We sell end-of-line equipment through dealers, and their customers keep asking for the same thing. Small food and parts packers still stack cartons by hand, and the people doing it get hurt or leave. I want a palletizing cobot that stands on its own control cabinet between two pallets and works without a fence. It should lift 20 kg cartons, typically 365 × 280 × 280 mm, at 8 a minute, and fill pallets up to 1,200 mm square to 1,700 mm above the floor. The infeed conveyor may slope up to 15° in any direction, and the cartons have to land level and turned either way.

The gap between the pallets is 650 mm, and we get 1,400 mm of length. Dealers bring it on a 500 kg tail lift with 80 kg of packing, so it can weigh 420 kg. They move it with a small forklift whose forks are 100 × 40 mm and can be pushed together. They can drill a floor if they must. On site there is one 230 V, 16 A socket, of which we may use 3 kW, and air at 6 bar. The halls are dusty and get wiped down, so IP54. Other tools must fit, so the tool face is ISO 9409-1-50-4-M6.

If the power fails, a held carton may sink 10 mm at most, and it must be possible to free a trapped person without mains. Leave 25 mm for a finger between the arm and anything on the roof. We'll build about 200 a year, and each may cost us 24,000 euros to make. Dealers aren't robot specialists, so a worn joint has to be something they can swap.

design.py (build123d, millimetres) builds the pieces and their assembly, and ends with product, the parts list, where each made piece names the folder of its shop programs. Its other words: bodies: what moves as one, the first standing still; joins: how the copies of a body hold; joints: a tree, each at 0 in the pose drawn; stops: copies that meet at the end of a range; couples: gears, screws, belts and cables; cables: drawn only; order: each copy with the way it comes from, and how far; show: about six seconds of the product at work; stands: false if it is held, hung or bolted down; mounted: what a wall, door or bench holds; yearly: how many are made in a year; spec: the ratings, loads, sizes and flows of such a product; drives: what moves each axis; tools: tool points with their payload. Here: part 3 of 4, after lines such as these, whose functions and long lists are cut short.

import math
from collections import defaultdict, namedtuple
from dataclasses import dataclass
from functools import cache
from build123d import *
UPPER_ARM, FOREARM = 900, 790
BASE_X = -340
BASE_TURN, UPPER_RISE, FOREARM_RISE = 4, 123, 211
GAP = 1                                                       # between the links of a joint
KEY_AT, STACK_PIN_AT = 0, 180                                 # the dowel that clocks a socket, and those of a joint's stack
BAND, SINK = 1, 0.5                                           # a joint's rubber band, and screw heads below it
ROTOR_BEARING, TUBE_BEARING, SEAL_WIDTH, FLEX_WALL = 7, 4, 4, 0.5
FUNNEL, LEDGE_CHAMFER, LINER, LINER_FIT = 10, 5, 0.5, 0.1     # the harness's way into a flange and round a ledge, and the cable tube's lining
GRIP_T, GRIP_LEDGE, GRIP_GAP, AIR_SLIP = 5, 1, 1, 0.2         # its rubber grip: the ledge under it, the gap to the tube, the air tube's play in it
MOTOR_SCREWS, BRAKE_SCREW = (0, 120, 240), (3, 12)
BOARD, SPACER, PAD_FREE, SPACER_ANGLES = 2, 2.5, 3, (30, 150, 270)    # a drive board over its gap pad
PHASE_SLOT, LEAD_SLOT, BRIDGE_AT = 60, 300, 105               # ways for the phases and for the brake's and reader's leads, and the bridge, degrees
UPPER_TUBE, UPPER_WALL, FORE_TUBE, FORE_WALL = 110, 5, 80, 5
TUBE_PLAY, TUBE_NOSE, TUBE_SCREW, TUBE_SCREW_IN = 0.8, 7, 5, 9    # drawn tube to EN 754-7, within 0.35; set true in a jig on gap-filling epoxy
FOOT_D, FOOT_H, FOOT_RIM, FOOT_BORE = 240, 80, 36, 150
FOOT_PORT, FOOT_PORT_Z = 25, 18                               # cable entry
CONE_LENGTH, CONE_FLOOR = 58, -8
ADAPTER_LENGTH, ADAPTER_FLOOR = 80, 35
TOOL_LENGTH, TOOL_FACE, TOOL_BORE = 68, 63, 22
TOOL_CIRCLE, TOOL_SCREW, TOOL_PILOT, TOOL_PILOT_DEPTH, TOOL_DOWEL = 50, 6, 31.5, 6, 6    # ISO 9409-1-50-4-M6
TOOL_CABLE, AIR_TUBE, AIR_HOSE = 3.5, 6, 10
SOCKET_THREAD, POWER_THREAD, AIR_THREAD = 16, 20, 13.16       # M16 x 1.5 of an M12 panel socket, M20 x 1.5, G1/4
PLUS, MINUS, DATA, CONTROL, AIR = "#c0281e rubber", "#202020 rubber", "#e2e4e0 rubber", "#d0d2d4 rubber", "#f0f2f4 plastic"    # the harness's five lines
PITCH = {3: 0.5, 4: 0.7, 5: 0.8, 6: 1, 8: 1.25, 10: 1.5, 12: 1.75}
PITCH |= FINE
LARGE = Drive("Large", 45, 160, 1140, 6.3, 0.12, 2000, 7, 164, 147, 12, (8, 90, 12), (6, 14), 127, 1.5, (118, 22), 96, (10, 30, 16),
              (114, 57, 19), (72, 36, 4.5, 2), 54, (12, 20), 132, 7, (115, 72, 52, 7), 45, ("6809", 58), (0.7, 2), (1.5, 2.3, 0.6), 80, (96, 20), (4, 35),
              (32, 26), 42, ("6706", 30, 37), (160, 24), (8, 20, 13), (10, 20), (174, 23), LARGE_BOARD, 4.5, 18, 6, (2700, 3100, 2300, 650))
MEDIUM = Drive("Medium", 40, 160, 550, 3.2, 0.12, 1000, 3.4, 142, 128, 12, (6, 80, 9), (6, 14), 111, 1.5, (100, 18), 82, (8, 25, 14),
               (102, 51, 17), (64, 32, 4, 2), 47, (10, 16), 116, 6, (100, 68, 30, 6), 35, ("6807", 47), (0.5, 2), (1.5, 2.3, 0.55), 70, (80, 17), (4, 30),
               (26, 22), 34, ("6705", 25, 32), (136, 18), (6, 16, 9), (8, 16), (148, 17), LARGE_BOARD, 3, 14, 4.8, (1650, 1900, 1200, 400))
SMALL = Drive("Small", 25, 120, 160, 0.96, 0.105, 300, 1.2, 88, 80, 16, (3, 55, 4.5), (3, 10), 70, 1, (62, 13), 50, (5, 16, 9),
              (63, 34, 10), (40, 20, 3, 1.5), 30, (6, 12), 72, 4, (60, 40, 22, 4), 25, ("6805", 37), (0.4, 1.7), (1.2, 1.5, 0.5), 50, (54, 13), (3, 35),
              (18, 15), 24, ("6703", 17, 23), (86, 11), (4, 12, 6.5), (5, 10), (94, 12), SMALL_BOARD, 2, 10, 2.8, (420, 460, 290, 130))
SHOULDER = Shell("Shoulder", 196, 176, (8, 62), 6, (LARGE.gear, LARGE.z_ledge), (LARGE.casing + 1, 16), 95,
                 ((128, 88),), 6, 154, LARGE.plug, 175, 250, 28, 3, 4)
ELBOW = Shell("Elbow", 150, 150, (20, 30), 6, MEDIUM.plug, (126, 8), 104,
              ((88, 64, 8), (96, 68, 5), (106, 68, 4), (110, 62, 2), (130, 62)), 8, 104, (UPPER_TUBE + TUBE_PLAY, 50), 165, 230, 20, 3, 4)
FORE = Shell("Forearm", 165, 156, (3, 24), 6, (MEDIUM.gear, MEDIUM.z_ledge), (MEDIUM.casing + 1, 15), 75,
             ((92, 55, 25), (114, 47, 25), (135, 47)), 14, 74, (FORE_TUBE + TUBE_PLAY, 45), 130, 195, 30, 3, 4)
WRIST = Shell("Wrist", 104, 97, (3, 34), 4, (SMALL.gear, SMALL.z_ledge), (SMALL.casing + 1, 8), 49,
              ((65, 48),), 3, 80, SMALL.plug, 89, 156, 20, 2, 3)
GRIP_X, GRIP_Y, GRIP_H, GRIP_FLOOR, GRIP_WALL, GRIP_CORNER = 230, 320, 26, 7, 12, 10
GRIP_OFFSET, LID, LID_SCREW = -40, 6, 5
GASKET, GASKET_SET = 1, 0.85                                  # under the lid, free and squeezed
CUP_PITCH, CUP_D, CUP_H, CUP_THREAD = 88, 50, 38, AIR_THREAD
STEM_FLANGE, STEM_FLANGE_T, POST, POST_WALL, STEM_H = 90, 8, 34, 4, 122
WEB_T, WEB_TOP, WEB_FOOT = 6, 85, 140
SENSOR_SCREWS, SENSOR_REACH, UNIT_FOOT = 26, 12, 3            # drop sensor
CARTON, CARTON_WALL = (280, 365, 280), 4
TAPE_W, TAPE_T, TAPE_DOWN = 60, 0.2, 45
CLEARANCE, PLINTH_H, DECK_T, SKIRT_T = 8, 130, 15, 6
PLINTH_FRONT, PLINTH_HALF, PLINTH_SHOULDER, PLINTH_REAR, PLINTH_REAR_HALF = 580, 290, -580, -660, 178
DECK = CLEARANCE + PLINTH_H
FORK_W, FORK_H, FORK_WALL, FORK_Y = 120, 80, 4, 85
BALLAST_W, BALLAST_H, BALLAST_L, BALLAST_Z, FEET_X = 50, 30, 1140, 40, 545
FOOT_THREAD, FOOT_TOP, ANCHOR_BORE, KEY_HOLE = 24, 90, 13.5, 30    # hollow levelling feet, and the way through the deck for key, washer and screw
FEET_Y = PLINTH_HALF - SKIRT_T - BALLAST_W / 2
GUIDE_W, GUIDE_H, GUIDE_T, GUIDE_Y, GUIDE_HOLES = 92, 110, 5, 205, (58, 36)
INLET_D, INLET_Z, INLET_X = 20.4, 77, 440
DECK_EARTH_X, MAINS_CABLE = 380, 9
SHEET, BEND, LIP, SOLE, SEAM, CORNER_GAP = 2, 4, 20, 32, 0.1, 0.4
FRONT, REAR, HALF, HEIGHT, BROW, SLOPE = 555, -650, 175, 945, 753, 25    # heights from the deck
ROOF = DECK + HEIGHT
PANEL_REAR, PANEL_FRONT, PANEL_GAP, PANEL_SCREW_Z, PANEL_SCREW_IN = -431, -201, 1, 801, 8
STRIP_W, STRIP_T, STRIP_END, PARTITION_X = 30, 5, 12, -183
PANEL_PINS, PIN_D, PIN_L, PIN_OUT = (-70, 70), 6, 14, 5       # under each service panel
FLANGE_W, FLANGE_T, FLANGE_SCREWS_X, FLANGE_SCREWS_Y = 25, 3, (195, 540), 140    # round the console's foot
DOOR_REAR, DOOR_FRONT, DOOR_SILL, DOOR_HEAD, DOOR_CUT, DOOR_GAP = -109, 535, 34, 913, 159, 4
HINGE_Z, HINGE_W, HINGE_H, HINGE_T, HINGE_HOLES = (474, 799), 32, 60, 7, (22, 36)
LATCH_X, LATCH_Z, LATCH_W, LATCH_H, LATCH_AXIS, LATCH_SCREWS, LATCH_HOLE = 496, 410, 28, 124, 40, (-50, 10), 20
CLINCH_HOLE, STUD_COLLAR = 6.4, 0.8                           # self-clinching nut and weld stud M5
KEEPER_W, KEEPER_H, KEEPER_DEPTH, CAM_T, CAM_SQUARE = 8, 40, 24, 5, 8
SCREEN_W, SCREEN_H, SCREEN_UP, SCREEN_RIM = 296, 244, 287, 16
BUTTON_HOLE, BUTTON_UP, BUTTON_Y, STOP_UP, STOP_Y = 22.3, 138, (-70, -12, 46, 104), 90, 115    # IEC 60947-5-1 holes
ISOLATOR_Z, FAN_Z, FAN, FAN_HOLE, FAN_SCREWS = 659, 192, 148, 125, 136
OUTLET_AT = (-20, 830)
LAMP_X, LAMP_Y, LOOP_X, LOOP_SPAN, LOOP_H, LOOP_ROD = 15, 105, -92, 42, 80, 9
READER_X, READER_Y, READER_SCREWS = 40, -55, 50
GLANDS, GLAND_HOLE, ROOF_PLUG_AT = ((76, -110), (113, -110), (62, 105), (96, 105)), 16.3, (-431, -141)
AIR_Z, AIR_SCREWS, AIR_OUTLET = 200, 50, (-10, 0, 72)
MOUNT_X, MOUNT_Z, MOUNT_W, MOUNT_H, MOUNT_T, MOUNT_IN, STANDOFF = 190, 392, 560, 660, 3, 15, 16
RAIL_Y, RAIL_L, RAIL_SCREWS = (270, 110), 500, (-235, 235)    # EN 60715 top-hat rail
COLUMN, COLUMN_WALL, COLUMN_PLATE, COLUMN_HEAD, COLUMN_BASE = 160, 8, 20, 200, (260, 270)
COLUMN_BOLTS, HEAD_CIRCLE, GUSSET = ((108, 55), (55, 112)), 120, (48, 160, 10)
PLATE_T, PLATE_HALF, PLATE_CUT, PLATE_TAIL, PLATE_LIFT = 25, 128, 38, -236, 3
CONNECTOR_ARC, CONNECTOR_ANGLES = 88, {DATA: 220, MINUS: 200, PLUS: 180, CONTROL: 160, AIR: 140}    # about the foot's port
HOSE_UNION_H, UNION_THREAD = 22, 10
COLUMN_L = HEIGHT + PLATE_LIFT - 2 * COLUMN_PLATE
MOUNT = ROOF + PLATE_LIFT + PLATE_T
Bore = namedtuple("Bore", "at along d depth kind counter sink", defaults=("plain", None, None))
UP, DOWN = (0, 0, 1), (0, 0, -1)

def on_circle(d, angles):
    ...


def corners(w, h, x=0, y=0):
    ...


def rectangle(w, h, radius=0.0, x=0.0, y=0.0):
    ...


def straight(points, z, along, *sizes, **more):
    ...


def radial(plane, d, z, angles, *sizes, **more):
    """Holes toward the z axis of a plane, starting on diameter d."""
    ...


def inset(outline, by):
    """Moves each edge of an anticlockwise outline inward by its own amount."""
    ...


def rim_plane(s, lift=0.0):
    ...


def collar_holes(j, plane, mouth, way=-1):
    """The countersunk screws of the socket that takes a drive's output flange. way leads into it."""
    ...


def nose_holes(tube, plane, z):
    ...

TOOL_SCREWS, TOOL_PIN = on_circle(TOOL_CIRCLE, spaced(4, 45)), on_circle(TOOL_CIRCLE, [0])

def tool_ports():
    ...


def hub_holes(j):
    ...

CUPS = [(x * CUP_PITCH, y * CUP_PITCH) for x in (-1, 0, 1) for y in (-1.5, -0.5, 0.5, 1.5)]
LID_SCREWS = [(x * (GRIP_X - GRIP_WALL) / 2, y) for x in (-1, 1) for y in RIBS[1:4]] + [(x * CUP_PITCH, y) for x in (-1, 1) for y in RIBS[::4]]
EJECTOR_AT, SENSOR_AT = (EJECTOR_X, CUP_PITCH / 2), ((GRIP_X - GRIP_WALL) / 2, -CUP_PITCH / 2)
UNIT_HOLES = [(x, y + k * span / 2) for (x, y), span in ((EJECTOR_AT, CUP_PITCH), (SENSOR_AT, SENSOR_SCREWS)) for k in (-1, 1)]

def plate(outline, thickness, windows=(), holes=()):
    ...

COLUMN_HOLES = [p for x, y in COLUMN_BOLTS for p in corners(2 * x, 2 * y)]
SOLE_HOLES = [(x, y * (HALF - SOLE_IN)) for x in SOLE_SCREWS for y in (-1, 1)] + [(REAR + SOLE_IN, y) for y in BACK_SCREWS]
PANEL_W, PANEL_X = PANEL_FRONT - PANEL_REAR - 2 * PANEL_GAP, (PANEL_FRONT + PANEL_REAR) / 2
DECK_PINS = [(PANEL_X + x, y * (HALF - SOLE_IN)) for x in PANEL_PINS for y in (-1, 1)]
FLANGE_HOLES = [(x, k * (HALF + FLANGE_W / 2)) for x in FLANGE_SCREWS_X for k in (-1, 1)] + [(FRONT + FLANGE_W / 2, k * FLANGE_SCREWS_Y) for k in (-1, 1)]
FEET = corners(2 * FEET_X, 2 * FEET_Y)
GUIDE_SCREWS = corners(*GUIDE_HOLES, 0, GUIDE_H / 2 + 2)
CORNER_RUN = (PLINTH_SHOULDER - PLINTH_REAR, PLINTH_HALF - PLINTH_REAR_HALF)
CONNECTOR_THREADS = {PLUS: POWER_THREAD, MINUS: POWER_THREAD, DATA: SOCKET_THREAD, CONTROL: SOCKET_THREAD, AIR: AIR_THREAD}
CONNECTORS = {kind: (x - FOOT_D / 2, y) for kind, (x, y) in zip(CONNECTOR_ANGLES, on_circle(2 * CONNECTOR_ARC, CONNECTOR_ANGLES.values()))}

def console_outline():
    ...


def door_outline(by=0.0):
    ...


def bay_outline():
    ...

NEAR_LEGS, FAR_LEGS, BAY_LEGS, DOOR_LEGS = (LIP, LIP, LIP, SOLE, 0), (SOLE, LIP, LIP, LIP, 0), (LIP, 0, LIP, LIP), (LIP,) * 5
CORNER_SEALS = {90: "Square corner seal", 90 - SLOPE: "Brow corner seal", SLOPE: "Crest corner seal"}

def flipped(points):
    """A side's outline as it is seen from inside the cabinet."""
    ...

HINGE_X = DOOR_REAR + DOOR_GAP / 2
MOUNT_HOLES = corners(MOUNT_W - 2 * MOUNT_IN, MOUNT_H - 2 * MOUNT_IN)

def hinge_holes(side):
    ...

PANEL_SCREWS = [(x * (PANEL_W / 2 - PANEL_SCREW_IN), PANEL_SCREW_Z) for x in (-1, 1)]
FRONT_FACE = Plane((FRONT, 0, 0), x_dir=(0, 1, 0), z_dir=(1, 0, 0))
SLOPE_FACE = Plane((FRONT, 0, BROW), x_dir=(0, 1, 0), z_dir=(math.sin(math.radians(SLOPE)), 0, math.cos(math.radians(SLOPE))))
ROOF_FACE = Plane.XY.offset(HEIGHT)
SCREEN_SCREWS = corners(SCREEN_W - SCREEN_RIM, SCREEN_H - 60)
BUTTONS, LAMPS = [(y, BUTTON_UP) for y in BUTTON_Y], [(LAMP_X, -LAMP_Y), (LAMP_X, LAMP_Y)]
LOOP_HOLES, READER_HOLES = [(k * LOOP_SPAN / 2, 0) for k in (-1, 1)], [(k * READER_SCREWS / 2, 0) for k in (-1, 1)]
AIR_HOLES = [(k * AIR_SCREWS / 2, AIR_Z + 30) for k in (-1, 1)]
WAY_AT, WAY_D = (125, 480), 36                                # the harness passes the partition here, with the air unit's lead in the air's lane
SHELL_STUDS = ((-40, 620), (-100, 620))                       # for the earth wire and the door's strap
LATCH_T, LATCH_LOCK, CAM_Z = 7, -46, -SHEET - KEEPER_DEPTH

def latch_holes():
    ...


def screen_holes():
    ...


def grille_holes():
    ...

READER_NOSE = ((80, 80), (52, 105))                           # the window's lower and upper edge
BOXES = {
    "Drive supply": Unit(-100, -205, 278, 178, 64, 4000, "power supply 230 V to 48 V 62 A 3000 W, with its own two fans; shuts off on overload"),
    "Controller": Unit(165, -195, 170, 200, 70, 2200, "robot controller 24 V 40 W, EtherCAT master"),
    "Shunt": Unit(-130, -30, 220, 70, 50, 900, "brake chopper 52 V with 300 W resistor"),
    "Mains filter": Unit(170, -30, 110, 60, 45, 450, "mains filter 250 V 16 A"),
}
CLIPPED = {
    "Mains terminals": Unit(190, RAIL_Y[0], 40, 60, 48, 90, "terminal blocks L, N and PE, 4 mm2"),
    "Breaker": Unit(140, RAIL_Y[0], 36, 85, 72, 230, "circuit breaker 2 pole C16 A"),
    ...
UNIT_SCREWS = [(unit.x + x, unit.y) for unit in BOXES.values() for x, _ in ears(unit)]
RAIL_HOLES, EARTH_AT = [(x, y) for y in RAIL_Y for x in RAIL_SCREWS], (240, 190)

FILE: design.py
def make_mounting_plate():
    return plate(rectangle(MOUNT_W, MOUNT_H, 5), MOUNT_T, holes=straight(UNIT_SCREWS + RAIL_HOLES, 0, UP, CLINCH_HOLE, MOUNT_T)
                 + straight(MOUNT_HOLES, 0, UP, 6.5, MOUNT_T) + straight([EARTH_AT], 0, UP, 5, MOUNT_T))


# ================================================================ the list of pieces
WHITE, ORANGE, BLACK = "#f4f4f2 paint", "#f8481c plastic", "#1c1c1e paint"
ALU, CAST, STEEL, SHEET_STEEL = "aluminium 6061-T6", "aluminium A356", "mild steel S235", "steel DC01"
PIECES, PLACES, BODIES, JOINS, ORDER, CABLES = {}, defaultdict(list), defaultdict(list), [], [], []


def made(material, finish, *names, **more):
    for name in names:
        PIECES[name] = {"folder": name.lower().replace(" ", "_"), "material": material, "finish": finish, **more}


def bought(name, what, finish, grams, threads=(), **more):
    PIECES[name] = {"bought": what, "finish": finish, "grams": grams, **more, **({"threads": list(threads)} if threads else {})}


def thread(male, d, pitch, a, b):
    return {"male": male, "d": d, "pitch": pitch, "from": (0, 0, a), "to": (0, 0, b)}


def tapped(holes):
    return [{"male": False, "d": h.d, "pitch": PITCH[h.d], "from": h.at, "to": tuple(Vector(h.at) + Vector(h.along) * h.depth)} for h in holes]


made(STEEL, BLACK, "Deck", "Side skirt", "Corner skirt", "Front skirt", "Rear skirt", "Fork tube", "Ballast bar", "Column", "Column base", "Column head", "Gusset", "Arm plate")
made(STEEL, "zinc steel", "Guide plate")
made("structural steel S355", "zinc steel", "Latch cam")
made(STEEL, WHITE, "Keeper", "Panel strip", "Base flange")
made(SHEET_STEEL, BLACK, "Connector cover")
made(SHEET_STEEL, WHITE, "Door side", "Far side", "Bay side", "Service panel", "Hood", "Back sheet", "Partition", "Door")
made("galvanised steel DX51D", "zinc steel", "Mounting plate")
made(ALU, WHITE, "Foot", "Shoulder cone", "Wrist adapter", "Tool flange", "Upper tube", "Forearm tube", "Stem flange", "Stem post", "Stem web", "Manifold lid")
made(ALU, "#dcdcdc aluminium", "Manifold")
made("rubber NBR", "grey rubber", "Manifold gasket")
made("foam", "black foam", "Roof gasket")
made("FR4", "green", "Large drive board", "Small drive board")

for s in (SHOULDER, ELBOW, FORE, WRIST):
    made(CAST, WHITE, f"{s.name} housing")                                # heat treated to T6 before machining
    made("ABS", ORANGE, f"{s.name} cap")
    made("foam", "white foam", f"{s.name} gasket")
for j in (LARGE, MEDIUM, SMALL):
    n, (race, gear, motor, brake) = j.name, j.grams
    made("aluminium 7075-T6", "aluminium", f"{n} output flange")
    made(ALU, "aluminium", f"{n} gear spacer", f"{n} motor casing", f"{n} bearing plate", f"{n} board carrier")
    made("alloy steel 42CrMo4", "steel", f"{n} cable tube", f"{n} rotor shaft")
    made("rubber NBR", "#ececea rubber", f"{n} band")
    if j.wheel:
        made("steel C45", "blackened steel", f"{n} winding wheel")
    # The maker orders bearing rings, circular spline and wave generator hub to its own holes, pilots and grooves, as joint makers do
    what = f"crossed roller bearing {j.tube_bearing[1]} x {j.gear} x {j.race[1]}, sealed, drilled rings"
    bought(f"{n} output bearing outer", what, "steel", race * 0.5)
    bought(f"{n} output bearing inner", what, "steel", race * 0.5, tapped(hub_holes(j)))
    what = f"strain wave reducer set, full-length cup type, size {j.gear_size}, {j.ratio}:1"
    bought(f"{n} circular spline", what, "steel", gear * 0.57)
    bought(f"{n} flexspline", what, "blackened steel", gear * 0.05)
    bought(f"{n} wave generator", what, "steel", gear * 0.38)
    what = f"frameless brushless servo motor {j.stator[0]} mm, 48 V {j.watts} W, {j.motor_nm} N m, {j.per_amp} N m/A"
    bought(f"{n} stator", what, "copper", motor * 0.75)
    bought(f"{n} rotor", what, "dark grey steel", motor * 0.25)
    what = f"ball bearing {j.bearing[0]}-2RS, {j.shaft} x {j.bearing[1]} x {ROTOR_BEARING}"
    bought(f"{n} rotor bearing outer", what, "steel", round(j.shaft * 0.55))
    bought(f"{n} rotor bearing inner", what, "steel", round(j.shaft * 0.33))
    what = "ball bearing {}-2RS, {} x {} x {}".format(*j.tube_bearing, TUBE_BEARING)
    bought(f"{n} tube bearing outer", what, "steel", round(j.tube_bearing[1] * 0.16, 1))
    bought(f"{n} tube bearing inner", what, "steel", round(j.tube_bearing[1] * 0.1, 1))
    bought(f"{n} shaft seal", f"radial shaft seal {j.shaft} x {j.shaft + 7} x {SEAL_WIDTH}", "black rubber", 3, material="rubber FKM")
    bought(f"{n} tube seal", f"radial shaft seal {j.tube[0]} x {j.tube_seal} x {SEAL_WIDTH}", "black rubber", round(j.tube_seal / 14, 1), material="rubber FKM")
    bought(f"{n} wave spring", f"wave spring washer for a {j.bearing[1]} mm bearing", "blackened steel", round(j.bearing[1] / 42, 1), flexible=True)
    bought(f"{n} circlip", f"low-section shaft clip SW {j.shaft}, {j.clip[0]} x {j.clip[1]}", "blackened steel", round(j.shaft * j.clip[0] * j.clip[1] / 42, 1),
           material="spring steel", flexible=True)
    bought(f"{n} gear seal", f"O-ring {j.o_ring:g} x {j.cord}", "black rubber", round(j.o_ring * j.cord ** 2 / 320, 1), material="rubber NBR")
    bought(f"{n} tube liner", f"PTFE sleeving {j.tube[1]} x {LINER}", "white plastic", round(j.tube[1] * j.z_grip / 300, 1), material="PTFE")
    what = f"spring-applied holding brake 48 V {round(j.brake[0] / 10)} W, {j.brake_nm} N m, its disc floating on a splined hub"
    bought(f"{n} brake", what, "blackened steel", brake * 0.85)
    bought(f"{n} brake disc", what, "steel", brake * 0.15)
    what = f"dual absolute ring encoder 5 V, 17 and 20 bit, for a {j.shaft} mm shaft"
    bought(f"{n} motor encoder ring", what, "dark grey steel", j.shaft * 1.2)
    bought(f"{n} output encoder ring", what, "dark grey steel", j.shaft * 0.3)
    bought(f"{n} encoder reader", what, "black plastic", round(j.reader / 7))
    bought(f"{n} cable grip", f"slit five-hole cable seal for a {j.grip} mm bore", "black rubber", round(j.grip ** 2 / 250, 1), material="rubber EPDM")
    bought(f"{n} socket dowel", "dowel pin with pulling thread ISO 8735, {} x {}".format(*j.plug_pin), "steel", round(j.plug_pin[0] ** 2 * j.plug_pin[1] / 180, 1))
bought("Heat pad", "self-adhesive thermal gap pad, soft silicone, 3 W/m K, 3 mm", "grey rubber", 9, material="silicone")
bought("Small heat pad", "self-adhesive thermal gap pad, soft silicone, 3 W/m K, 3 mm, small", "grey rubber", 4, material="silicone")
bought("Spacer", f"solder-on spacer for M3, {SPACER} mm", "tin", 0.4)
bought("Suction cup", "bellows suction cup 50 mm, G1/4, with flow restrictor", "#5a0f0c rubber", 32, [thread(True, CUP_THREAD, PITCH[CUP_THREAD], 0, 6)])
bought("Ejector", "multistage vacuum ejector, 240 l/min at 3.5 bar, with 24 V valves, normally open for suction and normally closed for blow-off, vacuum switch on IO-Link and O-ring face seal", "white plastic", 260)
bought("Drop sensor", "drop sensor 24 V with feeler rod", "light grey plastic", 40)
bought("Carton", "carton 365 x 280 x 280", "#c69c72 card", 600, material="card", prop=True)
bought("Levelling foot", "hollow levelling foot M24 x 2 for an M12 floor anchor, 60 mm, with anti-slip pad, hexagon socket and locking patch", "zinc steel", 350,
       [thread(True, FOOT_THREAD, PITCH[FOOT_THREAD], 14, FOOT_TOP)])
bought("Floor anchor", "floor anchor set for concrete: drop-in sleeve M12 with socket screw, class 8.8, for a grip of 90 to 95 mm", "zinc steel", 100)
bought("Deck plug", f"flush blanking plug for a {KEY_HOLE} mm hole", "#1c1c1e rubber", 5, material="rubber EPDM")
CONNECTOR_PAIRS = {PLUS: ("Arm connector", "Arm plug"), MINUS: ("Return connector", "Return plug"), CONTROL: ("Signal socket", "Signal plug"), DATA: ("Data socket", "Data plug")}
for kind, what, finishes, grams in (
        (PLUS, "single-pole connector 48 V 70 A, IP67, red, keys at 180 degrees, positionable M20 panel socket with angled plug", ["#c0281e plastic"] * 2, (25, 35)),
        (MINUS, "single-pole connector 48 V 70 A, IP67, black, keys at 120 degrees, positionable M20 panel socket with angled plug", ["black plastic"] * 2, (25, 35)),
        (CONTROL, "circular connector M12, A-coded, 8 poles, 60 V, IP67, positionable M16 panel socket with angled plug", ["nickel", "black plastic"], (16, 14)),
        (DATA, "circular connector M12, D-coded, 4 poles, shielded, IP67, positionable M16 panel socket with angled plug", ["nickel", "#3c8c46 plastic"], (16, 14))):
    (socket, plug), d = CONNECTOR_PAIRS[kind], CONNECTOR_THREADS[kind]
    bought(socket, what, finishes[0], grams[0], [thread(True, d, PITCH[d], 0, -UNION_THREAD)])
    bought(plug, what, finishes[1], grams[1])
for name, what, grams in (("Air union", f"swivelling bulkhead push-in union G1/4 for {AIR_TUBE} mm tube", 20),
                          ("Tube union", f"push-in fitting G1/4 for {AIR_TUBE} mm tube, with sealing ring", 16),
                          ("Hose union", f"push-in fitting G1/4 for {AIR_HOSE} mm hose, with sealing ring", 22)):
    bought(name, what, "nickel", grams, [thread(True, AIR_THREAD, PITCH[AIR_THREAD], 0, -UNION_THREAD)])
bought("Rotary elbow", f"rotary push-in elbow on ball bearings for {AIR_TUBE} mm tube, 10 bar, with mounting pin", "nickel", 22)
bought("Flange plug", f"rubber grommet for a {TOOL_BORE} mm hole", "black rubber", 3, material="rubber EPDM")
bought("Door seal", "EPDM door seal profile on a steel carrier, joined to a frame", "#4a4a4a rubber", 480, material="rubber EPDM")
bought("Seam sealant", "polyurethane seam sealant", "white rubber", 110, material="rubber")
for angle, name in CORNER_SEALS.items():                                  # tooled flush
    bought(name, "polyurethane seam sealant", "#f4f4f2 rubber", round(angle / 600, 2), material="rubber")
for name in ("Hinge leaf", "Door leaf"):
    bought(name, "cabinet hinge 60 x 64, 180 degrees", "chrome", 75)
bought("Latch body", "quarter-turn handle latch with detent", "chrome", 130, tapped(latch_holes()))
bought("Latch handle", "quarter-turn handle latch with detent", "chrome", 90, [thread(False, 5, 0.8, CAM_Z - CAM_T + 0.3, CAM_Z - CAM_T + 13)])
bought("Touch panel", "touch panel 12.1 inch, 24 V 15 W", "#0c0c0e plastic", 2300, tapped(screen_holes()))
bought("Filter fan", "filter fan 24 V 5 W, 148 mm, IP54, with brass inserts", "#e8e8e6 plastic", 620, tapped(grille_holes()))
bought("Outlet filter", "outlet filter 148 mm, IP54, with brass inserts", "#e8e8e6 plastic", 170, tapped(grille_holes()))
NECK = [thread(True, 22, 1.5, 0, -14)]
bought("White button", "illuminated push button 22 mm, 24 V", "#e4e4e4 plastic", 35, NECK)
bought("Red button", "illuminated push button 22 mm, 24 V, red", "#e0452c plastic", 35, NECK)
bought("Stop button", "emergency stop button 22 mm, two break contacts, 24 V", "#e01810 plastic", 70, NECK)
bought("Lamp base", "dome signal lamp 48 mm, LED 24 V 2 W", "black plastic", 45, NECK)
bought("Lamp dome", "dome signal lamp 48 mm, LED 24 V 2 W", "#f03a18 plastic", 15)
for name, finish, grams, threads in (("Isolator plate", "#f5a81c plastic", 45, NECK), ("Isolator knob", "#d01c14 plastic", 30, ()),
                                     ("Isolator switch", "grey plastic", 160, [thread(False, 22, 1.5, 0, -13)])):
    bought(name, "rotary mains isolator switch 2 pole 230 V 25 A, with detent", finish, grams, threads)
bought("Ring nut", "lock nut M22 x 1.5", "black plastic", 3, [thread(False, 22, 1.5, 0, 5)])
bought("Gland", "cable gland M16 x 1.5 with blanking plug", "#e6e6e6 plastic", 8, [thread(True, 16, 1.5, 0, -8)])
bought("Roof plug", "domed blanking plug for a 16 mm hole", "black rubber", 5, material="rubber EPDM")
bought("Gland nut", "lock nut M16 x 1.5", "grey plastic", 2, [thread(False, 16, 1.5, 0, 5)])
bought("Mains gland", "cable gland M20 x 1.5, IP68, for 6 to 12 mm", "grey plastic", 12, [thread(True, POWER_THREAD, PITCH[POWER_THREAD], 0, -8)])
bought("Mains inlet", "panel inlet socket 230 V 16 A, 3 pole, M20", "black plastic", 30, [thread(True, 20, 1.5, 0, -16)])
bought("Inlet nut", "lock nut M20 x 1.5", "black plastic", 3, [thread(False, 20, 1.5, 0, 5)])
bought("Loop handle", f"bow handle {LOOP_SPAN} x {LOOP_H}, M5", "stainless steel", 90, tapped(straight(LOOP_HOLES, 0, UP, 5, 10)))
bought("Label reader", "label reader 24 V 5 W", "#f2f0f0 plastic", 380, tapped(straight(READER_HOLES, 0, UP, 5, 10)))
bought("Reader window", "label reader 24 V 5 W", "#6a6266 plastic", 5)
bought("Air unit", f"filter regulator G1/2, 10 bar, with shut-off valve, 24 V pressure switch and push-in outlet for {AIR_HOSE} mm hose", "grey paint", 650,
       tapped(straight([(x, y - AIR_Z) for x, y in AIR_HOLES], 0, UP, 5, 10)))
bought("Harness grommet", f"slit five-hole cable seal for a {WAY_D} mm hole, IP65", "black rubber", 9, material="rubber EPDM")
bought("Foot grommet", f"slit five-hole cable seal for a {FOOT_PORT} mm hole, IP65", "black rubber", 6, material="rubber EPDM")
bought("Weld stud", "weld stud M5 x 12, ISO 13918", "steel", 1.9, [thread(True, 5, 0.8, STUD_COLLAR, 12)], material=STEEL)
bought("Cam washer", "large washer ISO 7093, 5.3 x 15 x 1.2", "zinc steel", 1.5)
bought("Lock washer", "toothed lock washer DIN 6798 A 5.3", "zinc steel", 0.3)
bought("Earth lug", "ring terminal M5 for 2.5 mm2", "tin", 1.8)
bought("Rail", "top-hat rail 35 x 7.5", "zinc steel", 170)
for name, unit in {**BOXES, **CLIPPED}.items():
    bought(name, unit.bought, "aluminium" if name in BOXES else "light grey plastic", unit.grams)
PIECES.update({"Earth stud": {"bought": "STUD M5x16"}, "Earth nut": {"bought": "ISO4032 M5"},
               "Clinch nut": {"bought": "CLINCH M5"}, "Washer M6": {"bought": "ISO7089 M6"}, "Washer M12": {"bought": "ISO7089 M12"},
               "Standoff": {"bought": f"STANDOFF M5x{STANDOFF}"}, "Foot dowel": {"bought": "ISO2338 8x24"}, "Dowel": {"bought": f"ISO2338 {PIN_D}x{PIN_L}"},
               "Small dowel": {"bought": "ISO2338 {}x{}".format(*SMALL.stack_pin)}})
# Every screw of the arm and the gripper goes in with thread locker, which also seals the boss screws against the grease.
KINDS = {"ISO4762": "Screw", "ISO10642": "Sunk screw", "ISO7380": "Button screw"}


# ================================================================ placing, joining and order
def on(plane, x=0.0, y=0.0, z=0.0, turn=0.0, over=False):
    """A plane set on another: shifted, turned about its z, or turned over."""
    x_dir = plane.x_dir * math.cos(math.radians(turn)) + plane.y_dir * math.sin(math.radians(turn))
    return Plane(plane.from_local_coords((x, y, z)), x_dir=x_dir, z_dir=-plane.z_dir if over else plane.z_dir)


def way(plane, direction):
    return plane.from_local_coords(direction) - plane.origin


def put(piece, body, *planes):
    names = [f"{piece}-{len(PLACES[piece]) + k + 1}" for k in range(len(planes))]
    PLACES[piece] += [plane.location for plane in planes]
    BODIES[body] += names
    return names


def step(names, direction=None, travel=0.0):
    return [{"put": names, **({"from": [round(v, 5) for v in direction], "travel": travel} if direction else {})}]


def led(steps, route, first=0.0):
    """The same steps, one copy at a time, each going on by the points that route gives."""
    out = []
    for one in steps:
        for name in one["put"]:
            piece, number = name.rsplit("-", 1)
            seat = PLACES[piece][int(number) - 1].position
            free = seat + Vector(one["from"]) * (first or one["travel"])
            points = [seat, free, *map(Vector, route(free))]
            out.append({"put": [name], "path": [[round(v, 3) for v in b - a] for a, b in zip(points, points[1:]) if (b - a).length > 0.01]})
    return out


def by_door(p):
    return [(p.X, -100, p.Z), (MOUNT_X, -100, DECK + HEIGHT / 2), (MOUNT_X, -2 * HALF, DECK + HEIGHT / 2)]


def by_bay(p):
    aisle = math.copysign(HALF + COLUMN / 2, p.Y) / 2
    return [(p.X, aisle, DECK + HEIGHT / 2), (PANEL_X, aisle, DECK + HEIGHT / 2), (PANEL_X, 3 * aisle, DECK + HEIGHT / 2)]


def group(name, steps):
    ORDER.append({"group": name, "steps": steps})
    return ["@" + name]


def join(kind, first, others):
    JOINS.extend([a, b, kind] for a in first for b in others)


def screws(standard, d, length, body, plane, holes, seat=0.0):
    """A screw in each hole of a piece on that plane, its head seat inside the hole's mouth; gives the steps."""
    piece = f"{KINDS[standard]} M{d}x{length}"
    PIECES[piece] = {"bought": f"{standard} M{d}x{length}"}
    alike = defaultdict(list)
    for face in (facing(plane, hole, seat) for hole in holes):
        alike[tuple(round(v, 5) for v in face.z_dir)] += put(piece, body, face)
    return [s for out, names in alike.items() for s in step(names, out, length + 4)]


def square(standard, d, length, body, plane, points, z, along=DOWN):
    return screws(standard, d, length, body, plane, straight(points, z, along, d, 0))


def facing(plane, hole, inside=0.0):
    """The mouth of a hole, z pointing out of it."""
    out = -way(plane, hole.along)
    return Plane(plane.from_local_coords(hole.at) - out * inside, z_dir=out)


X, Y, Z = Vector(1, 0, 0), Vector(0, 1, 0), Vector(0, 0, 1)
OUT, SIDE = X.rotate(Axis.Z, BASE_TURN), Y.rotate(Axis.Z, BASE_TURN)
UPPER_WAY, FORE_WAY = (OUT * math.cos(math.radians(a)) + Z * math.sin(math.radians(a)) for a in (UPPER_RISE, FOREARM_RISE))
FOOT_AT = Plane((BASE_X, 0, MOUNT))
J1 = Plane(FOOT_AT.origin + Z * (FOOT_H + GAP), x_dir=SIDE, z_dir=Z)
J2 = Plane(J1.origin + Z * SHOULDER.branch_at + SIDE * (SHOULDER.reach + GAP), x_dir=UPPER_WAY, z_dir=SIDE)
KNEE = Plane(J2.origin + UPPER_WAY * UPPER_ARM + SIDE * (SHOULDER.branch_at - ELBOW.branch_at), x_dir=-UPPER_WAY, z_dir=SIDE)
J3 = Plane(KNEE.origin - SIDE * GAP, x_dir=FORE_WAY, z_dir=-SIDE)
J4 = Plane(J3.origin + FORE_WAY * FOREARM - SIDE * (FORE.branch_at - WRIST.branch_at), x_dir=-FORE_WAY, z_dir=-SIDE)
J5 = Plane(J4.origin + SIDE * (WRIST.reach + GAP) + OUT * WRIST.branch_at, x_dir=-SIDE, z_dir=-OUT)
J6 = Plane(J5.origin + OUT * (WRIST.reach + GAP) - Z * WRIST.branch_at, x_dir=-OUT, z_dir=Z)
TOOL_AT = Plane(J6.origin - Z * GAP, x_dir=OUT, z_dir=-Z)
GRIPPER = Plane(TOOL_AT.origin - Z * (TOOL_LENGTH + STEM_FLANGE_T + STEM_H), x_dir=OUT, z_dir=Z)     # the lid's top, under the post
MANIFOLD = on(GRIPPER, GRIP_OFFSET, 0, -LID - GASKET_SET - GRIP_H)
TOOL_PORTS = [facing(TOOL_AT, hole) for hole in tool_ports()]
EJECTOR_ON, SENSOR_ON = (on(GRIPPER, GRIP_OFFSET + x, y) for x, y in (EJECTOR_AT, SENSOR_AT))


def mouth(plane, s):
    """The end of a housing's branch, z pointing out of it."""
    return Plane(plane.from_local_coords((s.reach, 0, s.branch_at)), x_dir=plane.z_dir, z_dir=plane.x_dir)


# name, drive, casting, place, the link with the housing, the link with the flange, the socket's mouth, range, speed
Joint = namedtuple("Joint", "name drive shell at held driven socket range speed")
BEND_AT_ELBOW = FOREARM_RISE - UPPER_RISE
AXES = [
    Joint("base", LARGE, SHOULDER, J1, "turret", "frame", on(FOOT_AT, z=FOOT_H), (-180 - BASE_TURN, 180 - BASE_TURN), 120),
    Joint("shoulder", LARGE, SHOULDER, J2, "upper arm", "turret", mouth(J1, SHOULDER), (-180 + UPPER_RISE - 90, 180 + UPPER_RISE - 90), 120),
    Joint("elbow", MEDIUM, FORE, J3, "forearm", "upper arm", on(KNEE, over=True), (-160 - BEND_AT_ELBOW, 160 - BEND_AT_ELBOW), 120),
    Joint("wrist 1", SMALL, WRIST, J4, "forearm", "first wrist", mouth(J5, WRIST), (-180, 180), 180),
    Joint("wrist 2", SMALL, WRIST, J5, "first wrist", "second wrist", mouth(J6, WRIST), (-180, 180), 180),
    Joint("wrist 3", SMALL, WRIST, J6, "second wrist", "tool", on(TOOL_AT, over=True), (-360, 360), 180),
]
TOOL_PEAK = 110                                               # N m: the controller holds wrist 3 to what the tool flange's screws bear
LINKS = ["frame", "turret", "upper arm", "forearm", "first wrist", "second wrist", "tool"]
BODIES.update({link: [] for link in LINKS})
JOINTS, COUPLES, DRIVES = [], [], []


def build_joint(axis):
    """Places one joint. Gear head and motor are joined on the bench, the wave generator going in last, and slide into the housing as one cartridge."""
    j, n, at, held, driven, spun = axis.drive, axis.drive.name, axis.at, axis.held, axis.driven, f"{axis.name} rotor"
    out, back, front, far = Plane(at.origin, x_dir=axis.socket.x_dir, z_dir=at.z_dir), at.z_dir, -at.z_dir, j.z_board + 40
    shaft, magnets, wave, disc, fast_ring = (put(f"{n} {p}", spun, at) for p in ("rotor shaft", "rotor", "wave generator", "brake disc", "motor encoder ring"))
    casing, coils, cover, brake, spline, spacer, outer, carrier, reader = (put(f"{n} {p}", held, at) for p in (
        "motor casing", "stator", "bearing plate", "brake", "circular spline", "gear spacer", "output bearing outer", "board carrier", "encoder reader"))
    flange, tube, inner, cup, slow_ring = (put(f"{n} {p}", driven, out) for p in ("output flange", "cable tube", "output bearing inner", "flexspline", "output encoder ring"))
    seats, tail = [on(at, z=j.z_casing), on(at, z=j.z_rear)], on(at, z=j.z_tail)
    races, rims = put(f"{n} rotor bearing inner", spun, *seats), put(f"{n} rotor bearing outer", held, *seats)
    tail_race, tail_rim = put(f"{n} tube bearing inner", driven, tail), put(f"{n} tube bearing outer", held, tail)
    seal, tube_seal = put(f"{n} shaft seal", held, on(at, z=j.z_nose + 0.5)), put(f"{n} tube seal", spun, on(at, z=j.z_inner_seal))
    spring, grip = put(f"{n} wave spring", held, on(at, z=j.z_rear + ROTOR_BEARING)), put(f"{n} cable grip", held, on(at, z=j.z_grip + GRIP_T))
    clip, liner, wheel = put(f"{n} circlip", spun, at), put(f"{n} tube liner", driven, out), put(f"{n} winding wheel", spun, at) if j.wheel else []
    cords = put(f"{n} gear seal", held, on(at, z=j.z_boss), on(at, z=j.z_spline, over=True), on(at, z=j.z_casing))
    small, length = j is SMALL, j.stack_pin[1]
    pins = put("Small dowel" if small else "Dowel", held, *(on(at, *j.ring_pin[0], z) for z in (j.z_boss - 4, j.z_spline + 4 - length, (j.z_casing + j.z_ledge - length) / 2)))
    shell, card = put(f"{axis.shell.name} housing", held, at), put("Small drive board" if small else "Large drive board", held, on(at, z=j.z_board))
    feet = put("Spacer", held, *(on(at, x, y, j.z_floor) for x, y in j.board_screws))
    cooling = put("Small heat pad" if small else "Heat pad", held, on(at, *on_circle(2 * j.board.pad[0], [BRIDGE_AT])[0], j.z_floor, BRIDGE_AT))
    join("glue", shaft, magnets)
    join("glue", casing, coils + rims[:1])                                # retaining compound; the rear bearing slides under its wave spring
    join("glue", inner, tube)
    join("glue", carrier, reader + tail_rim + cooling)
    join("press", shaft, wave + disc + wheel + races + fast_ring)         # the encoder rings come off with a puller
    join("press", tube, slow_ring + tail_race + liner)
    join("press", casing, seal + cover + pins[2:])
    join("press", wave, tube_seal)
    join("press", spacer, pins[:2])
    join("press", carrier, grip)
    join("solder", card, feet)

    def stage(name, steps):
        return group(f"{axis.name} {name}", steps)

    head = stage("gear head", step(outer + inner) + step(cup, back, 20)
                 + [dict(t, travel=j.cup[1] + 20) for t in square("ISO4762", *j.boss_screw, driven, out, j.boss_screws, j.z_cup + j.boss[2])]
                 + step(tube, back, j.cup[1] + 30) + step(cords[:1], back, far)
                 + step(stage("spacer", step(spacer) + step(pins[:1], front, 15) + step(pins[1:2], back, 15)), back, far)
                 + step(stage("spline", step(spline) + step(cords[1:2], front, 10) + step(cords[2:], back, 10)), back, far))
    rotor_set = stage("shaft", step(shaft) + step(magnets, back, far) + step([races[0], rims[0]], front, 60) + step(clip, front, 40)
                      + step([races[1], rims[1]], back, 70))
    motor = stage("motor", step(casing) + step(pins[2:], front, 20) + step(seal, front, 15) + step(coils, back, 80) + step(rotor_set, back, 110) + step(spring, back, 60)
                  + step(cover, back, 60) + step(brake + disc, back, 45) + square("ISO4762", *BRAKE_SCREW, held, at, j.brake_screws, j.z_brake_screw)
                  + (step(wheel, back, 25) if wheel else []) + step(fast_ring, back, 12) + step(stage("wave generator", step(wave) + step(tube_seal, front, 10)), front, 35))
    cartridge = stage("cartridge", step(head) + step(motor, back, far) + step(slow_ring, back, 20) + step(stage("carrier", step(carrier) + step(reader, front, 35)), back, 50)
                      + square("ISO4762", *j.carrier_screw, held, at, j.carrier_screws, j.z_carrier_screw) + step(tail_race + tail_rim, back, 15))
    electronics = stage("board", step(card) + step(feet, front, 5))
    JOINTS.append({"name": axis.name, "type": "hinge", "on": min(held, driven, key=LINKS.index), "moves": max(held, driven, key=LINKS.index),
                   "at": tuple(at.from_local_coords((0, 0, 1 + j.race[1] / 2))), "axis": tuple(back), "range": axis.range})
    JOINTS.append({"name": spun, "type": "hinge", "on": held, "moves": spun, "at": tuple(at.from_local_coords((0, 0, j.z_iron))), "axis": tuple(back)})
    COUPLES.append({"follows": spun, "drive": axis.name, "ratio": j.ratio if LINKS.index(held) > LINKS.index(driven) else -j.ratio, "between": wave + cup, "unit": True})
    DRIVES.append({"joint": axis.name, "by": coils + magnets, "rated": j.rated, "peak": TOOL_PEAK if axis is AXES[-1] else j.peak, "speed": axis.speed, "brake": True})
    return shell, stage("joint", step(shell) + step(cartridge, front, far) + square("ISO4762", *j.ring_screw[:2], held, at, j.ring_screws, j.z_ring_screw, UP)
                        + step(flange, front, 20) + square("ISO4762", *j.hub_screw[:2], driven, out, j.hub_screws, j.z_hub_screw, UP)
                        + key_pin(j, driven, on(out, z=-GAP), flange) + step(liner, back, far) + step(cooling, back, 50) + step(electronics, back, 50)
                        + square("ISO4762", 3, 10, held, at, j.board_screws, j.z_board + BOARD) + step(grip, back, 50))


def key_pin(j, body, mouth, plug):
    """The dowel that stands out of a plug, and slides into its socket's slot."""
    face = facing(mouth, radial(Plane.XY, j.collar[0], -j.pin_in, [KEY_AT], 0, 0)[0], SINK)
    pin = put(f"{j.name} socket dowel", body, face)
    join("press", pin, plug)
    return step(pin, face.z_dir, j.plug_pin[1] + 4)


def plug_in(j, body, socket, owner):
    """The screws of a socket, and its band. That is threaded on before the plug goes in, and drawn over the screws on a film of sealant that peels off."""
    strip = put(f"{j.name} band", body, on(socket, z=-j.collar[1]))
    join("glue", strip, owner)
    return screws("ISO10642", *j.plug_screw[:2], body, socket, collar_holes(j, Plane.XY, 0), SINK) + [{"put": strip, "in_place": "threaded"}]


def pin_tube(body, tube, socket):
    return screws("ISO10642", TUBE_SCREW, 12, body, socket, nose_holes(tube, Plane.XY, 0), SINK)


def close(s, body, at, shell):
    lid, gasket = put(f"{s.name} cap", body, at), put(f"{s.name} gasket", body, Plane(at.location * rim_plane(s).location))
    join("glue", gasket, shell)                                           # self-adhesive
    return (step(gasket, at.z_dir, 70) + step(lid, at.z_dir, 110)
            + [dict(t, travel=110) for t in screws("ISO4762", s.cap_screw, 12 if s.cap_screw > 3 else 8, body, at, [Bore(p, DOWN, 0, 0) for p in s.lugs()], -s.cap_wall)])


def line_hole(piece, body, face, owner):
    """A grommet, pushed into a hole from the side that face looks to."""
    copy = put(piece, body, face)
    join("press", copy, owner)
    return step(copy, face.z_dir, 15)


def build_arm():
    shells, units = zip(*(build_joint(axis) for axis in AXES))
    cone_at, adapter_at = mouth(J2, SHOULDER), mouth(J4, WRIST)
    cone, adapter = put("Shoulder cone", "upper arm", cone_at), put("Wrist adapter", "forearm", adapter_at)
    upper_tube, fore_tube = put("Upper tube", "upper arm", on(cone_at, z=CONE_FLOOR)), put("Forearm tube", "forearm", on(mouth(J3, FORE), z=-FORE.socket[1]))
    elbow, flange = put("Elbow housing", "upper arm", KNEE), put("Tool flange", "tool", TOOL_AT)
    join("glue", upper_tube, cone + elbow)
    join("glue", fore_tube, shells[2] + adapter)
    upper = group("upper link", step(cone) + key_pin(LARGE, "upper arm", cone_at, cone) + step(upper_tube, UPPER_WAY, 80)
                  + pin_tube("upper arm", UPPER_TUBE, on(cone_at, z=CONE_LENGTH))
                  + step(elbow, UPPER_WAY, 70) + pin_tube("upper arm", UPPER_TUBE, mouth(KNEE, ELBOW)))
    fore = group("fore link", step(units[2]) + step(fore_tube, FORE_WAY, 60) + pin_tube("forearm", FORE_TUBE, mouth(J3, FORE))
                 + step(adapter, FORE_WAY, 60) + pin_tube("forearm", FORE_TUBE, on(adapter_at, z=ADAPTER_LENGTH)) + key_pin(SMALL, "forearm", adapter_at, adapter))
    steps = step(units[0]) + step(units[1], SIDE, 40) + plug_in(LARGE, "turret", AXES[1].socket, shells[0])
    steps += step(upper, UPPER_WAY, 40) + plug_in(LARGE, "upper arm", cone_at, shells[1])
    steps += step(fore, -SIDE, 35) + plug_in(MEDIUM, "upper arm", AXES[2].socket, elbow)
    steps += step(units[3], FORE_WAY, 25) + plug_in(SMALL, "forearm", adapter_at, shells[3])
    steps += step(units[4], SIDE, 25) + plug_in(SMALL, "first wrist", AXES[3].socket, shells[4])
    steps += step(units[5], OUT, 25) + plug_in(SMALL, "second wrist", AXES[4].socket, shells[5])
    fittings = [s for piece, face in zip(("Signal socket", "Air union"), TOOL_PORTS) for s in step(put(piece, "tool", face), face.z_dir, 15)]
    bush, rotary = line_hole("Flange plug", "tool", on(TOOL_AT, z=TOOL_LENGTH - TOOL_PILOT_DEPTH - 1), flange), put("Rotary elbow", "tool", TOOL_AT)
    join("press", rotary, bush[0]["put"])
    end = group("tool end", step(flange) + fittings + bush + step(rotary, Z, 70))
    steps += step(end, -Z, 25) + plug_in(SMALL, "tool", AXES[5].socket, flange)
    for axis, shell in zip(AXES, shells):
        steps += close(axis.shell, axis.held, axis.at, shell)
    return group("arm", steps + close(ELBOW, "upper arm", KNEE, elbow)), flange


def build_gripper(tool_flange):
    top = on(GRIPPER, z=STEM_H)
    lid, post, disc = put("Manifold lid", "tool", on(GRIPPER, GRIP_OFFSET, 0, -LID)), put("Stem post", "tool", GRIPPER), put("Stem flange", "tool", top)
    web = put("Stem web", "tool", Plane(GRIPPER.origin + SIDE * (WEB_T / 2), x_dir=OUT, z_dir=-SIDE))
    join("weld", post, lid + disc + web)                                  # TIG: a butt weld on the neck, fillets of 3 elsewhere
    join("weld", web, lid + disc)
    stem = group("stem", step(lid) + step(post, Z, 20) + step(web, -OUT, 30) + step(disc, Z, 20))
    lid_top, body, gasket = on(GRIPPER, GRIP_OFFSET), put("Manifold", "tool", MANIFOLD), put("Manifold gasket", "tool", on(MANIFOLD, z=GRIP_H))
    gripper = group("gripper", step(body) + step(put("Suction cup", "tool", *(on(MANIFOLD, x, y) for x, y in CUPS)), -Z, 15) + step(gasket, Z, 10) + step(stem, Z, 20)
                    + square("ISO7380", LID_SCREW, 16, "tool", lid_top, LID_SCREWS, 0)
                    + step(put("Ejector", "tool", EJECTOR_ON), Z, 20) + step(put("Drop sensor", "tool", SENSOR_ON), OUT, 40)
                    + square("ISO4762", 4, 16, "tool", lid_top, UNIT_HOLES, UNIT_FOOT))
    pin = put("Dowel", "tool", on(top, *TOOL_PIN[0], STEM_FLANGE_T - 7))
    join("press", pin, tool_flange)
    washers = step(put("Washer M6", "tool", *(on(top, x, y, -1.6) for x, y in TOOL_SCREWS)), -Z, 20)
    return (step(pin, -Z, 15) + step(gripper, -Z, 20) + led(washers, lambda p: [p + SIDE * math.copysign(GRIP_Y, (p - top.origin).dot(SIDE))])
            + square("ISO4762", TOOL_SCREW, 20, "tool", top, TOOL_SCREWS, -1.6, UP)
            + step(put("Carton", "tool", on(MANIFOLD, z=-CUP_H - TAPE_T - CARTON[2] / 2)), -Z, 20))


FLOOR, DECK_AT = Plane.XY, Plane.XY.offset(DECK)
PLATE_AT = on(FOOT_AT, z=-PLATE_T)
INLET_AT = Plane((PLINTH_FRONT, 0, INLET_Z), x_dir=Y, z_dir=X)
FOOT_PORT_AT = Plane(FOOT_AT.from_local_coords((-FOOT_D / 2, 0, FOOT_PORT_Z)), x_dir=Y, z_dir=-X)
CONNECTOR_AT = {kind: on(FOOT_AT, *at, turn=CONNECTOR_ANGLES[kind] - 180) for kind, at in CONNECTORS.items()}     # x toward the port
HOSE_UNION_AT = on(CONNECTOR_AT[AIR], z=-PLATE_T, over=True)
DECK_EARTH = on(DECK_AT, DECK_EARTH_X, turn=90)


def earth_point(body, face, screwed=False):
    """Toothed washer and ring terminal on a masked spot, under a nut on its stud or under a screw of their own."""
    steps = step(put("Lock washer", body, face), face.z_dir, 20) + step(put("Earth lug", body, on(face, z=0.6)), face.z_dir, 20)
    return steps + (square("ISO4762", 5, 10, body, face, [(0, 0)], 1.6) if screwed else step(put("Earth nut", body, on(face, z=1.6)), face.z_dir, 20))

def build_plinth():
    deck, nose = put("Deck", "frame", on(DECK_AT, z=-DECK_T)), Plane((PLINTH_FRONT - SKIRT_T, 0, CLEARANCE), x_dir=Y, z_dir=X)
    middle = (PLINTH_FRONT - SKIRT_T + PLINTH_SHOULDER) / 2
    sides = put("Side skirt", "frame", *(Plane((middle, k * PLINTH_HALF, CLEARANCE), x_dir=X * k, z_dir=Y * -k) for k in (-1, 1)))
    slants = [Vector(k * CORNER_RUN[0], CORNER_RUN[1], 0).normalized() for k in (-1, 1)]
    cuts = put("Corner skirt", "frame", *(Plane(((PLINTH_SHOULDER + PLINTH_REAR) / 2, k * (PLINTH_HALF + PLINTH_REAR_HALF) / 2, CLEARANCE), x_dir=u, z_dir=u.cross(Z))
                                          for k, u in zip((-1, 1), slants)))
    ends = put("Front skirt", "frame", nose) + put("Rear skirt", "frame", Plane((PLINTH_REAR, 0, CLEARANCE), x_dir=Y, z_dir=X))
    forks = put("Fork tube", "frame", *(Plane((PLINTH_REAR + SKIRT_T, y, DECK - DECK_T - FORK_H / 2), x_dir=Y, z_dir=X) for y in (-FORK_Y, FORK_Y)))
    ballast = put("Ballast bar", "frame", *(on(FLOOR, 0, k * FEET_Y, BALLAST_Z) for k in (-1, 1)))
    pins = put("Dowel", "frame", *(on(DECK_AT, x, y, PIN_OUT - PIN_L) for x, y in DECK_PINS))
    join("press", deck, pins)
    join("weld", deck, forks + sides + cuts + ends)                       # MAG, stitched from below
    for bar, side in zip(ballast, sides):
        join("weld", [bar], [side])
        join("weld", [side], ends[:1])
    steps = step(deck) + step(forks, -Z, 100) + step(sides, -Z, 30) + step(ends, -Z, 130) + step(cuts, -Z, 130) + step(ballast, -Z, 100)
    steps += earth_point("frame", DECK_EARTH, screwed=True) + step(pins, Z, 20)
    steps += step(put("Levelling foot", "frame", *(on(FLOOR, x, y) for x, y in FEET)), -Z, 110)
    steps += step(put("Mains gland", "frame", on(DECK_AT, INLET_X)), Z, 15)
    steps += step(put("Mains inlet", "frame", INLET_AT), X, 40) + step(put("Inlet nut", "frame", on(INLET_AT, z=-SKIRT_T - 5)), -X, 30)
    for y in (-GUIDE_Y, GUIDE_Y):
        face = on(nose, y, 0, SKIRT_T)
        steps += step(put("Guide plate", "frame", face), X, 15) + square("ISO7380", 6, 12, "frame", face, GUIDE_SCREWS, GUIDE_T)
    return group("plinth", steps)


def build_column():
    at = on(DECK_AT, BASE_X)
    base, post, head = put("Column base", "frame", at), put("Column", "frame", on(at, z=COLUMN_PLATE)), put("Column head", "frame", on(at, z=COLUMN_PLATE + COLUMN_L))
    ways = (X, Y, -X, -Y)
    ribs = put("Gusset", "frame", *(Plane(at.origin + Z * COLUMN_PLATE + u * (COLUMN / 2) - u.cross(Z) * (GUSSET[2] / 2), x_dir=u, z_dir=u.cross(Z)) for u in ways))
    join("weld", post, base + head + ribs)                                # MAG fillets
    join("weld", base, ribs)
    column = group("column", step(base) + step(post, Z, 20) + [s for rib, u in zip(ribs, ways) for s in step([rib], u, 60)] + step(head, Z, 20))
    washers = step(put("Washer M12", "frame", *(on(at, x, y, COLUMN_PLATE) for x, y in COLUMN_HOLES)), Z, 20)
    bolts = square("ISO4762", 12, 35, "frame", at, COLUMN_HOLES, COLUMN_PLATE + 2.5)
    return step(column, Z, 30) + led(washers + bolts, lambda p: [(2 * p.X - BASE_X, 2 * p.Y, p.Z)])


NEAR, FAR = (Plane((0, k * HALF, DECK), x_dir=X * k, z_dir=Y * -k) for k in (-1, 1))     # z into the cabinet
DOOR_FACE = Plane(NEAR.origin, x_dir=X, z_dir=-Y)
FRONT_AT, SLOPE_AT, ROOF_AT = (Plane(DECK_AT.location * face.location) for face in (FRONT_FACE, SLOPE_FACE, ROOF_FACE))
BACK_AT, PARTITION_AT = (Plane((x, 0, DECK), x_dir=Y, z_dir=X) for x in (REAR, PARTITION_X))
GEAR_AT = on(FAR, MOUNT_X, MOUNT_Z, STANDOFF + MOUNT_T)
WAY_THROUGH = on(PARTITION_AT, *WAY_AT, SHEET)
SHELL_EARTH, STRAP_EARTH = (on(PARTITION_AT, y, z, SHEET) for y, z in SHELL_STUDS)
DOOR_EARTH = on(NEAR, -DOOR_REAR - 70, SHELL_STUDS[0][1], SHEET + STUD_COLLAR)


def from_inside(piece, face, points, d, length, travel):
    """A fitting that goes in from outside and is screwed from behind the sheet."""
    return step(put(piece, "frame", face), face.z_dir, travel) + led(square("ISO4762", d, length, "frame", face, points, -SHEET, UP), by_door, travel)


def through_panel(piece, face, points, nut_name="Ring nut"):
    faces = [on(face, x, y) for x, y in points]
    names = put(piece, "frame", *faces)
    return names, step(names, face.z_dir, 50) + step(put(nut_name, "frame", *(on(f, z=-SHEET - 5) for f in faces)), -face.z_dir, 45)


def build_switchgear():
    panel, stud = put("Mounting plate", "frame", on(GEAR_AT, z=-MOUNT_T)), put("Earth stud", "frame", on(GEAR_AT, *EARTH_AT, -MOUNT_T))
    nuts = put("Clinch nut", "frame", *(on(GEAR_AT, x, y, -MOUNT_T, over=True) for x, y in UNIT_SCREWS + RAIL_HOLES))
    join("press", panel, stud + nuts)
    steps = step(panel) + step(stud + nuts, Y, 20) + earth_point("frame", on(GEAR_AT, *EARTH_AT))
    rails = put("Rail", "frame", *(on(GEAR_AT, 0, y) for y in RAIL_Y))
    steps += step(rails, -Y, 15) + square("ISO7380", 5, 6, "frame", GEAR_AT, RAIL_HOLES, 1)
    for name, unit in sorted(CLIPPED.items(), key=lambda item: item[1].x):
        copy = put(name, "frame", on(GEAR_AT, unit.x, unit.y))
        join("snap", copy, [rails[RAIL_Y.index(unit.y)]])
        steps += step(copy, -Y, 20)
    steps += step([put(name, "frame", on(GEAR_AT, unit.x, unit.y))[0] for name, unit in BOXES.items()], -Y, 20)
    return group("switchgear", steps + square("ISO7380", 5, 8, "frame", GEAR_AT, UNIT_SCREWS, 2))


def hinge_nuts(side, body, sheet):
    nuts = put("Clinch nut", body, *(on(NEAR, x, y, SHEET) for x, y in flipped(hinge_holes(side))))
    join("press", sheet, nuts)
    return nuts


def seal_corners(body, owner, plane, outline, legs):
    """Closes each corner of a folded sheet at which two flanges meet."""
    flat, seals = [Vector(p) for p in inset(outline, [BEND + SHEET if leg else 0 for leg in legs])], []
    for k, p in enumerate(flat):
        if legs[k - 1] and legs[k]:
            before, after = p - flat[k - 1], flat[(k + 1) % len(flat)] - p
            seals += put(CORNER_SEALS[round(before.get_angle(after))], body, on(plane, p.X, p.Y, turn=math.degrees(math.atan2(before.Y, before.X))))
    join("glue", owner, seals)
    return [{"put": seals, "in_place": "poured"}]


def build_cabinet():
    near, far, hood, back, wall = (put(name, "frame", at) for name, at in (
        ("Door side", NEAR), ("Far side", FAR), ("Hood", DECK_AT), ("Back sheet", BACK_AT), ("Partition", PARTITION_AT)))
    bay_planes = [Plane((REAR, k * HALF, DECK + HEIGHT / 2), x_dir=X, z_dir=Y * -k) for k in (-1, 1)]
    bays = put("Bay side", "frame", *bay_planes)
    strips = put("Panel strip", "frame", *(Plane((x, y, DECK), x_dir=X * k, z_dir=Y * -k) for x, k in ((PANEL_REAR, 1), (PANEL_FRONT, -1))
                                           for y in (-HALF + SHEET + STRIP_T * (k > 0), HALF - SHEET - STRIP_T * (k < 0))))
    keeper = put("Keeper", "frame", Plane((DOOR_FRONT + 4, -HALF + SHEET, DECK + LATCH_Z + LATCH_AXIS), x_dir=-Z, z_dir=X))
    join("weld", hood, near + far + bays + back)                          # TIG butt seams, ground flush
    join("weld", back, bays)
    foot = put("Base flange", "frame", DECK_AT)
    join("weld", foot, hood + near + far)                                 # stitched from below
    join("weld", near, keeper)
    nuts = hinge_nuts(-1, "frame", near)
    join("weld", wall, near + far)                                        # spot welds
    for strip, owner in zip(strips, bays + near + far):
        join("weld", [strip], [owner])                                    # plug welds, ground flush
    walls = [group(name, step([owner]) + step([strip] + more, inward, 30)) for name, owner, strip, more, inward in (
        ("near bay", bays[0], strips[0], [], Y), ("far bay", bays[1], strips[1], [], -Y), ("near console", near[0], strips[2], keeper + nuts, Y), ("far console", far[0], strips[3], [], -Y))]
    studs = put("Earth stud", "frame", *(on(PARTITION_AT, y, z) for y, z in SHELL_STUDS))
    join("press", wall, studs)
    divider = group("partition", step(wall) + step(studs, -X, 20))
    steps = step(hood) + step(walls[3], Y, 50) + step(divider, -Y, 40) + step(walls[2], -Y, 50) + step(back, -X, 50) + step(walls[0], -Y, 40) + step(walls[1], Y, 40)
    steps += step(foot, -Z, 20) + seal_corners("frame", near, NEAR, flipped(console_outline()), NEAR_LEGS) + seal_corners("frame", far, FAR, console_outline(), FAR_LEGS)
    shell = group("cabinet shell", steps + [s for bay, plane in zip(bays, bay_planes) for s in seal_corners("frame", [bay], plane, bay_outline(), BAY_LEGS)])

    washers = step(put("Washer M6", "frame", *(on(DECK_AT, x, y, SHEET) for x, y in SOLE_HOLES)), Z, 16)
    bolts, bead = square("ISO4762", 6, 12, "frame", DECK_AT, SOLE_HOLES, SHEET + 1.6), put("Seam sealant", "frame", on(PARTITION_AT, z=-3))
    join("glue", bead, wall)
    steps = step(shell, Z, HEIGHT + 30) + led(washers + bolts, lambda p: by_door(p) if p.X > PARTITION_X else by_bay(p)) + [{"put": bead, "in_place": "poured"}]
    steps += square("ISO7380", 6, 12, "frame", DECK_AT, FLANGE_HOLES, FLANGE_T)
    steps += led(earth_point("frame", SHELL_EARTH) + earth_point("frame", STRAP_EARTH), by_door)
    gasket = put("Roof gasket", "frame", on(ROOF_AT, BASE_X))
    join("glue", gasket, hood)                                            # self-adhesive
    steps += step(gasket, Z, 15) + led(line_hole("Harness grommet", "frame", WAY_THROUGH, wall), by_door)
    posts = put("Standoff", "frame", *(on(FAR, MOUNT_X + x, MOUNT_Z + y) for x, y in MOUNT_HOLES))
    join("press", far, posts)
    steps += step(posts, Y, 25) + step(build_switchgear(), -Y, 400) + square("ISO7380", 5, 10, "frame", GEAR_AT, MOUNT_HOLES, 0)
    steps += from_inside("Filter fan", on(FRONT_AT, 0, FAN_Z), corners(FAN_SCREWS, FAN_SCREWS), 4, 8, 80)
    steps += from_inside("Outlet filter", on(FAR, *OUTLET_AT, over=True), corners(FAN_SCREWS, FAN_SCREWS), 4, 8, 40)
    steps += from_inside("Touch panel", on(SLOPE_AT, 0, SCREEN_UP), SCREEN_SCREWS, 4, 6, 60)
    steps += from_inside("Loop handle", on(ROOF_AT, LOOP_X), LOOP_HOLES, 5, 10, 20) + from_inside("Label reader", on(ROOF_AT, READER_X, READER_Y), READER_HOLES, 5, 10, 20)
    (x0, z0), (x1, z1) = READER_NOSE
    window = Plane((READER_X + (x0 + x1) / 2, READER_Y, ROOF + (z0 + z1) / 2), x_dir=(x0 - x1, 0, z0 - z1), z_dir=(z1 - z0, 0, x0 - x1))
    steps += step(put("Reader window", "frame", window), window.z_dir, 10)
    for piece, points in (("White button", BUTTONS[::3]), ("Red button", BUTTONS[1:3]), ("Stop button", [(STOP_Y, STOP_UP)])):
        steps += through_panel(piece, SLOPE_AT, points)[1]
    steps += through_panel("Lamp base", ROOF_AT, LAMPS)[1] + step(put("Lamp dome", "frame", *(on(ROOF_AT, *p) for p in LAMPS)), Z, 15)
    steps += through_panel("Gland", ROOF_AT, GLANDS, "Gland nut")[1] + line_hole("Roof plug", "frame", on(ROOF_AT, *ROOF_PLUG_AT), hood)
    knob_at = on(FRONT_AT, 0, ISOLATOR_Z)
    steps += step(put("Isolator plate", "frame", knob_at) + put("Isolator knob", "isolator knob", knob_at), X, 25) + step(put("Isolator switch", "frame", on(knob_at, z=-SHEET)), -X, 20)
    JOINTS.append({"name": "isolator", "type": "hinge", "on": "frame", "moves": "isolator knob", "at": tuple(knob_at.origin), "axis": (1, 0, 0), "range": (0, 90),
                   "holds_by": ["Isolator knob-1", "Isolator plate-1"]})
    steps += led(step(put("Air unit", "frame", on(BACK_AT, 0, AIR_Z, SHEET)), X, 30), by_bay) + square("ISO7380", 5, 10, "frame", BACK_AT, AIR_HOLES, 0, UP)
    for side in (NEAR, FAR):
        face = Plane(side.origin + X * PANEL_X, x_dir=side.x_dir, z_dir=side.z_dir)
        steps += [{"put": put("Service panel", "frame", face), "path": [(0, 0, PIN_OUT), tuple(side.z_dir * -50)]}]       # set down on its pins
        steps += square("ISO7380", 5, 8, "frame", face, PANEL_SCREWS, 0, UP)
    seal = put("Door seal", "frame", NEAR)
    join("glue", seal, near)
    return steps + step(seal, Y, 15) + build_door()


def build_door():
    latch_at, pivot = on(DOOR_FACE, LATCH_X, LATCH_Z), on(DOOR_FACE, LATCH_X, LATCH_Z + LATCH_AXIS)
    leaf, stud = put("Door", "door", NEAR), put("Weld stud", "door", on(DOOR_EARTH, z=-STUD_COLLAR))
    join("weld", leaf, stud)                                              # stud welded before coating, and masked
    door = group("door leaf", step(leaf) + step(stud + hinge_nuts(1, "door", leaf), Y, 30) + earth_point("door", DOOR_EARTH)
                 + seal_corners("door", leaf, NEAR, flipped(door_outline(DOOR_GAP)), DOOR_LEGS)
                 + step(put("Latch body", "door", latch_at) + put("Latch handle", "latch", pivot), -Y, 40)
                 + square("ISO4762", 4, 6, "door", latch_at, [(0, y) for y in LATCH_SCREWS], -SHEET, UP)
                 + step(put("Latch cam", "latch", on(pivot, z=CAM_Z - CAM_T)), Y, 15) + step(put("Cam washer", "latch", on(pivot, z=CAM_Z - CAM_T - 1.2)), Y, 15)
                 + square("ISO7380", 5, 12, "latch", pivot, [(0, 0)], CAM_Z - CAM_T - 1.2, UP))
    # The door is hooked behind the keeper and swung in; then the hinges go on.
    steps = [{"put": door, "turn": {"at": (DOOR_FRONT + 4, -HALF - CAM_Z, DECK), "axis": UP, "angle": 3}, "path": [(-28, 0, 0), (0, -80, 0)]}]
    for z in HINGE_Z:
        steps += step(put("Hinge leaf", "frame", on(DOOR_FACE, HINGE_X, z)) + put("Door leaf", "door", on(DOOR_FACE, HINGE_X, z)), -Y, 20)
    for side, body in ((-1, "frame"), (1, "door")):
        steps += square("ISO10642", 5, 12, body, DOOR_FACE, hinge_holes(side), HINGE_T)
    JOINTS.append({"name": "door", "type": "hinge", "on": "frame", "moves": "door", "at": (HINGE_X, -HALF - HINGE_T, DECK + HINGE_Z[0]), "axis": (0, 0, -1),
                   "range": (0, 180), "after": {"latch": 90}, "holds_by": "hand"})
    JOINTS.append({"name": "latch", "type": "hinge", "on": "door", "moves": "latch", "at": tuple(pivot.origin), "axis": (0, 1, 0), "range": (0, 90),
                   "holds_by": ["Latch handle-1", "Latch body-1"]})
    return steps
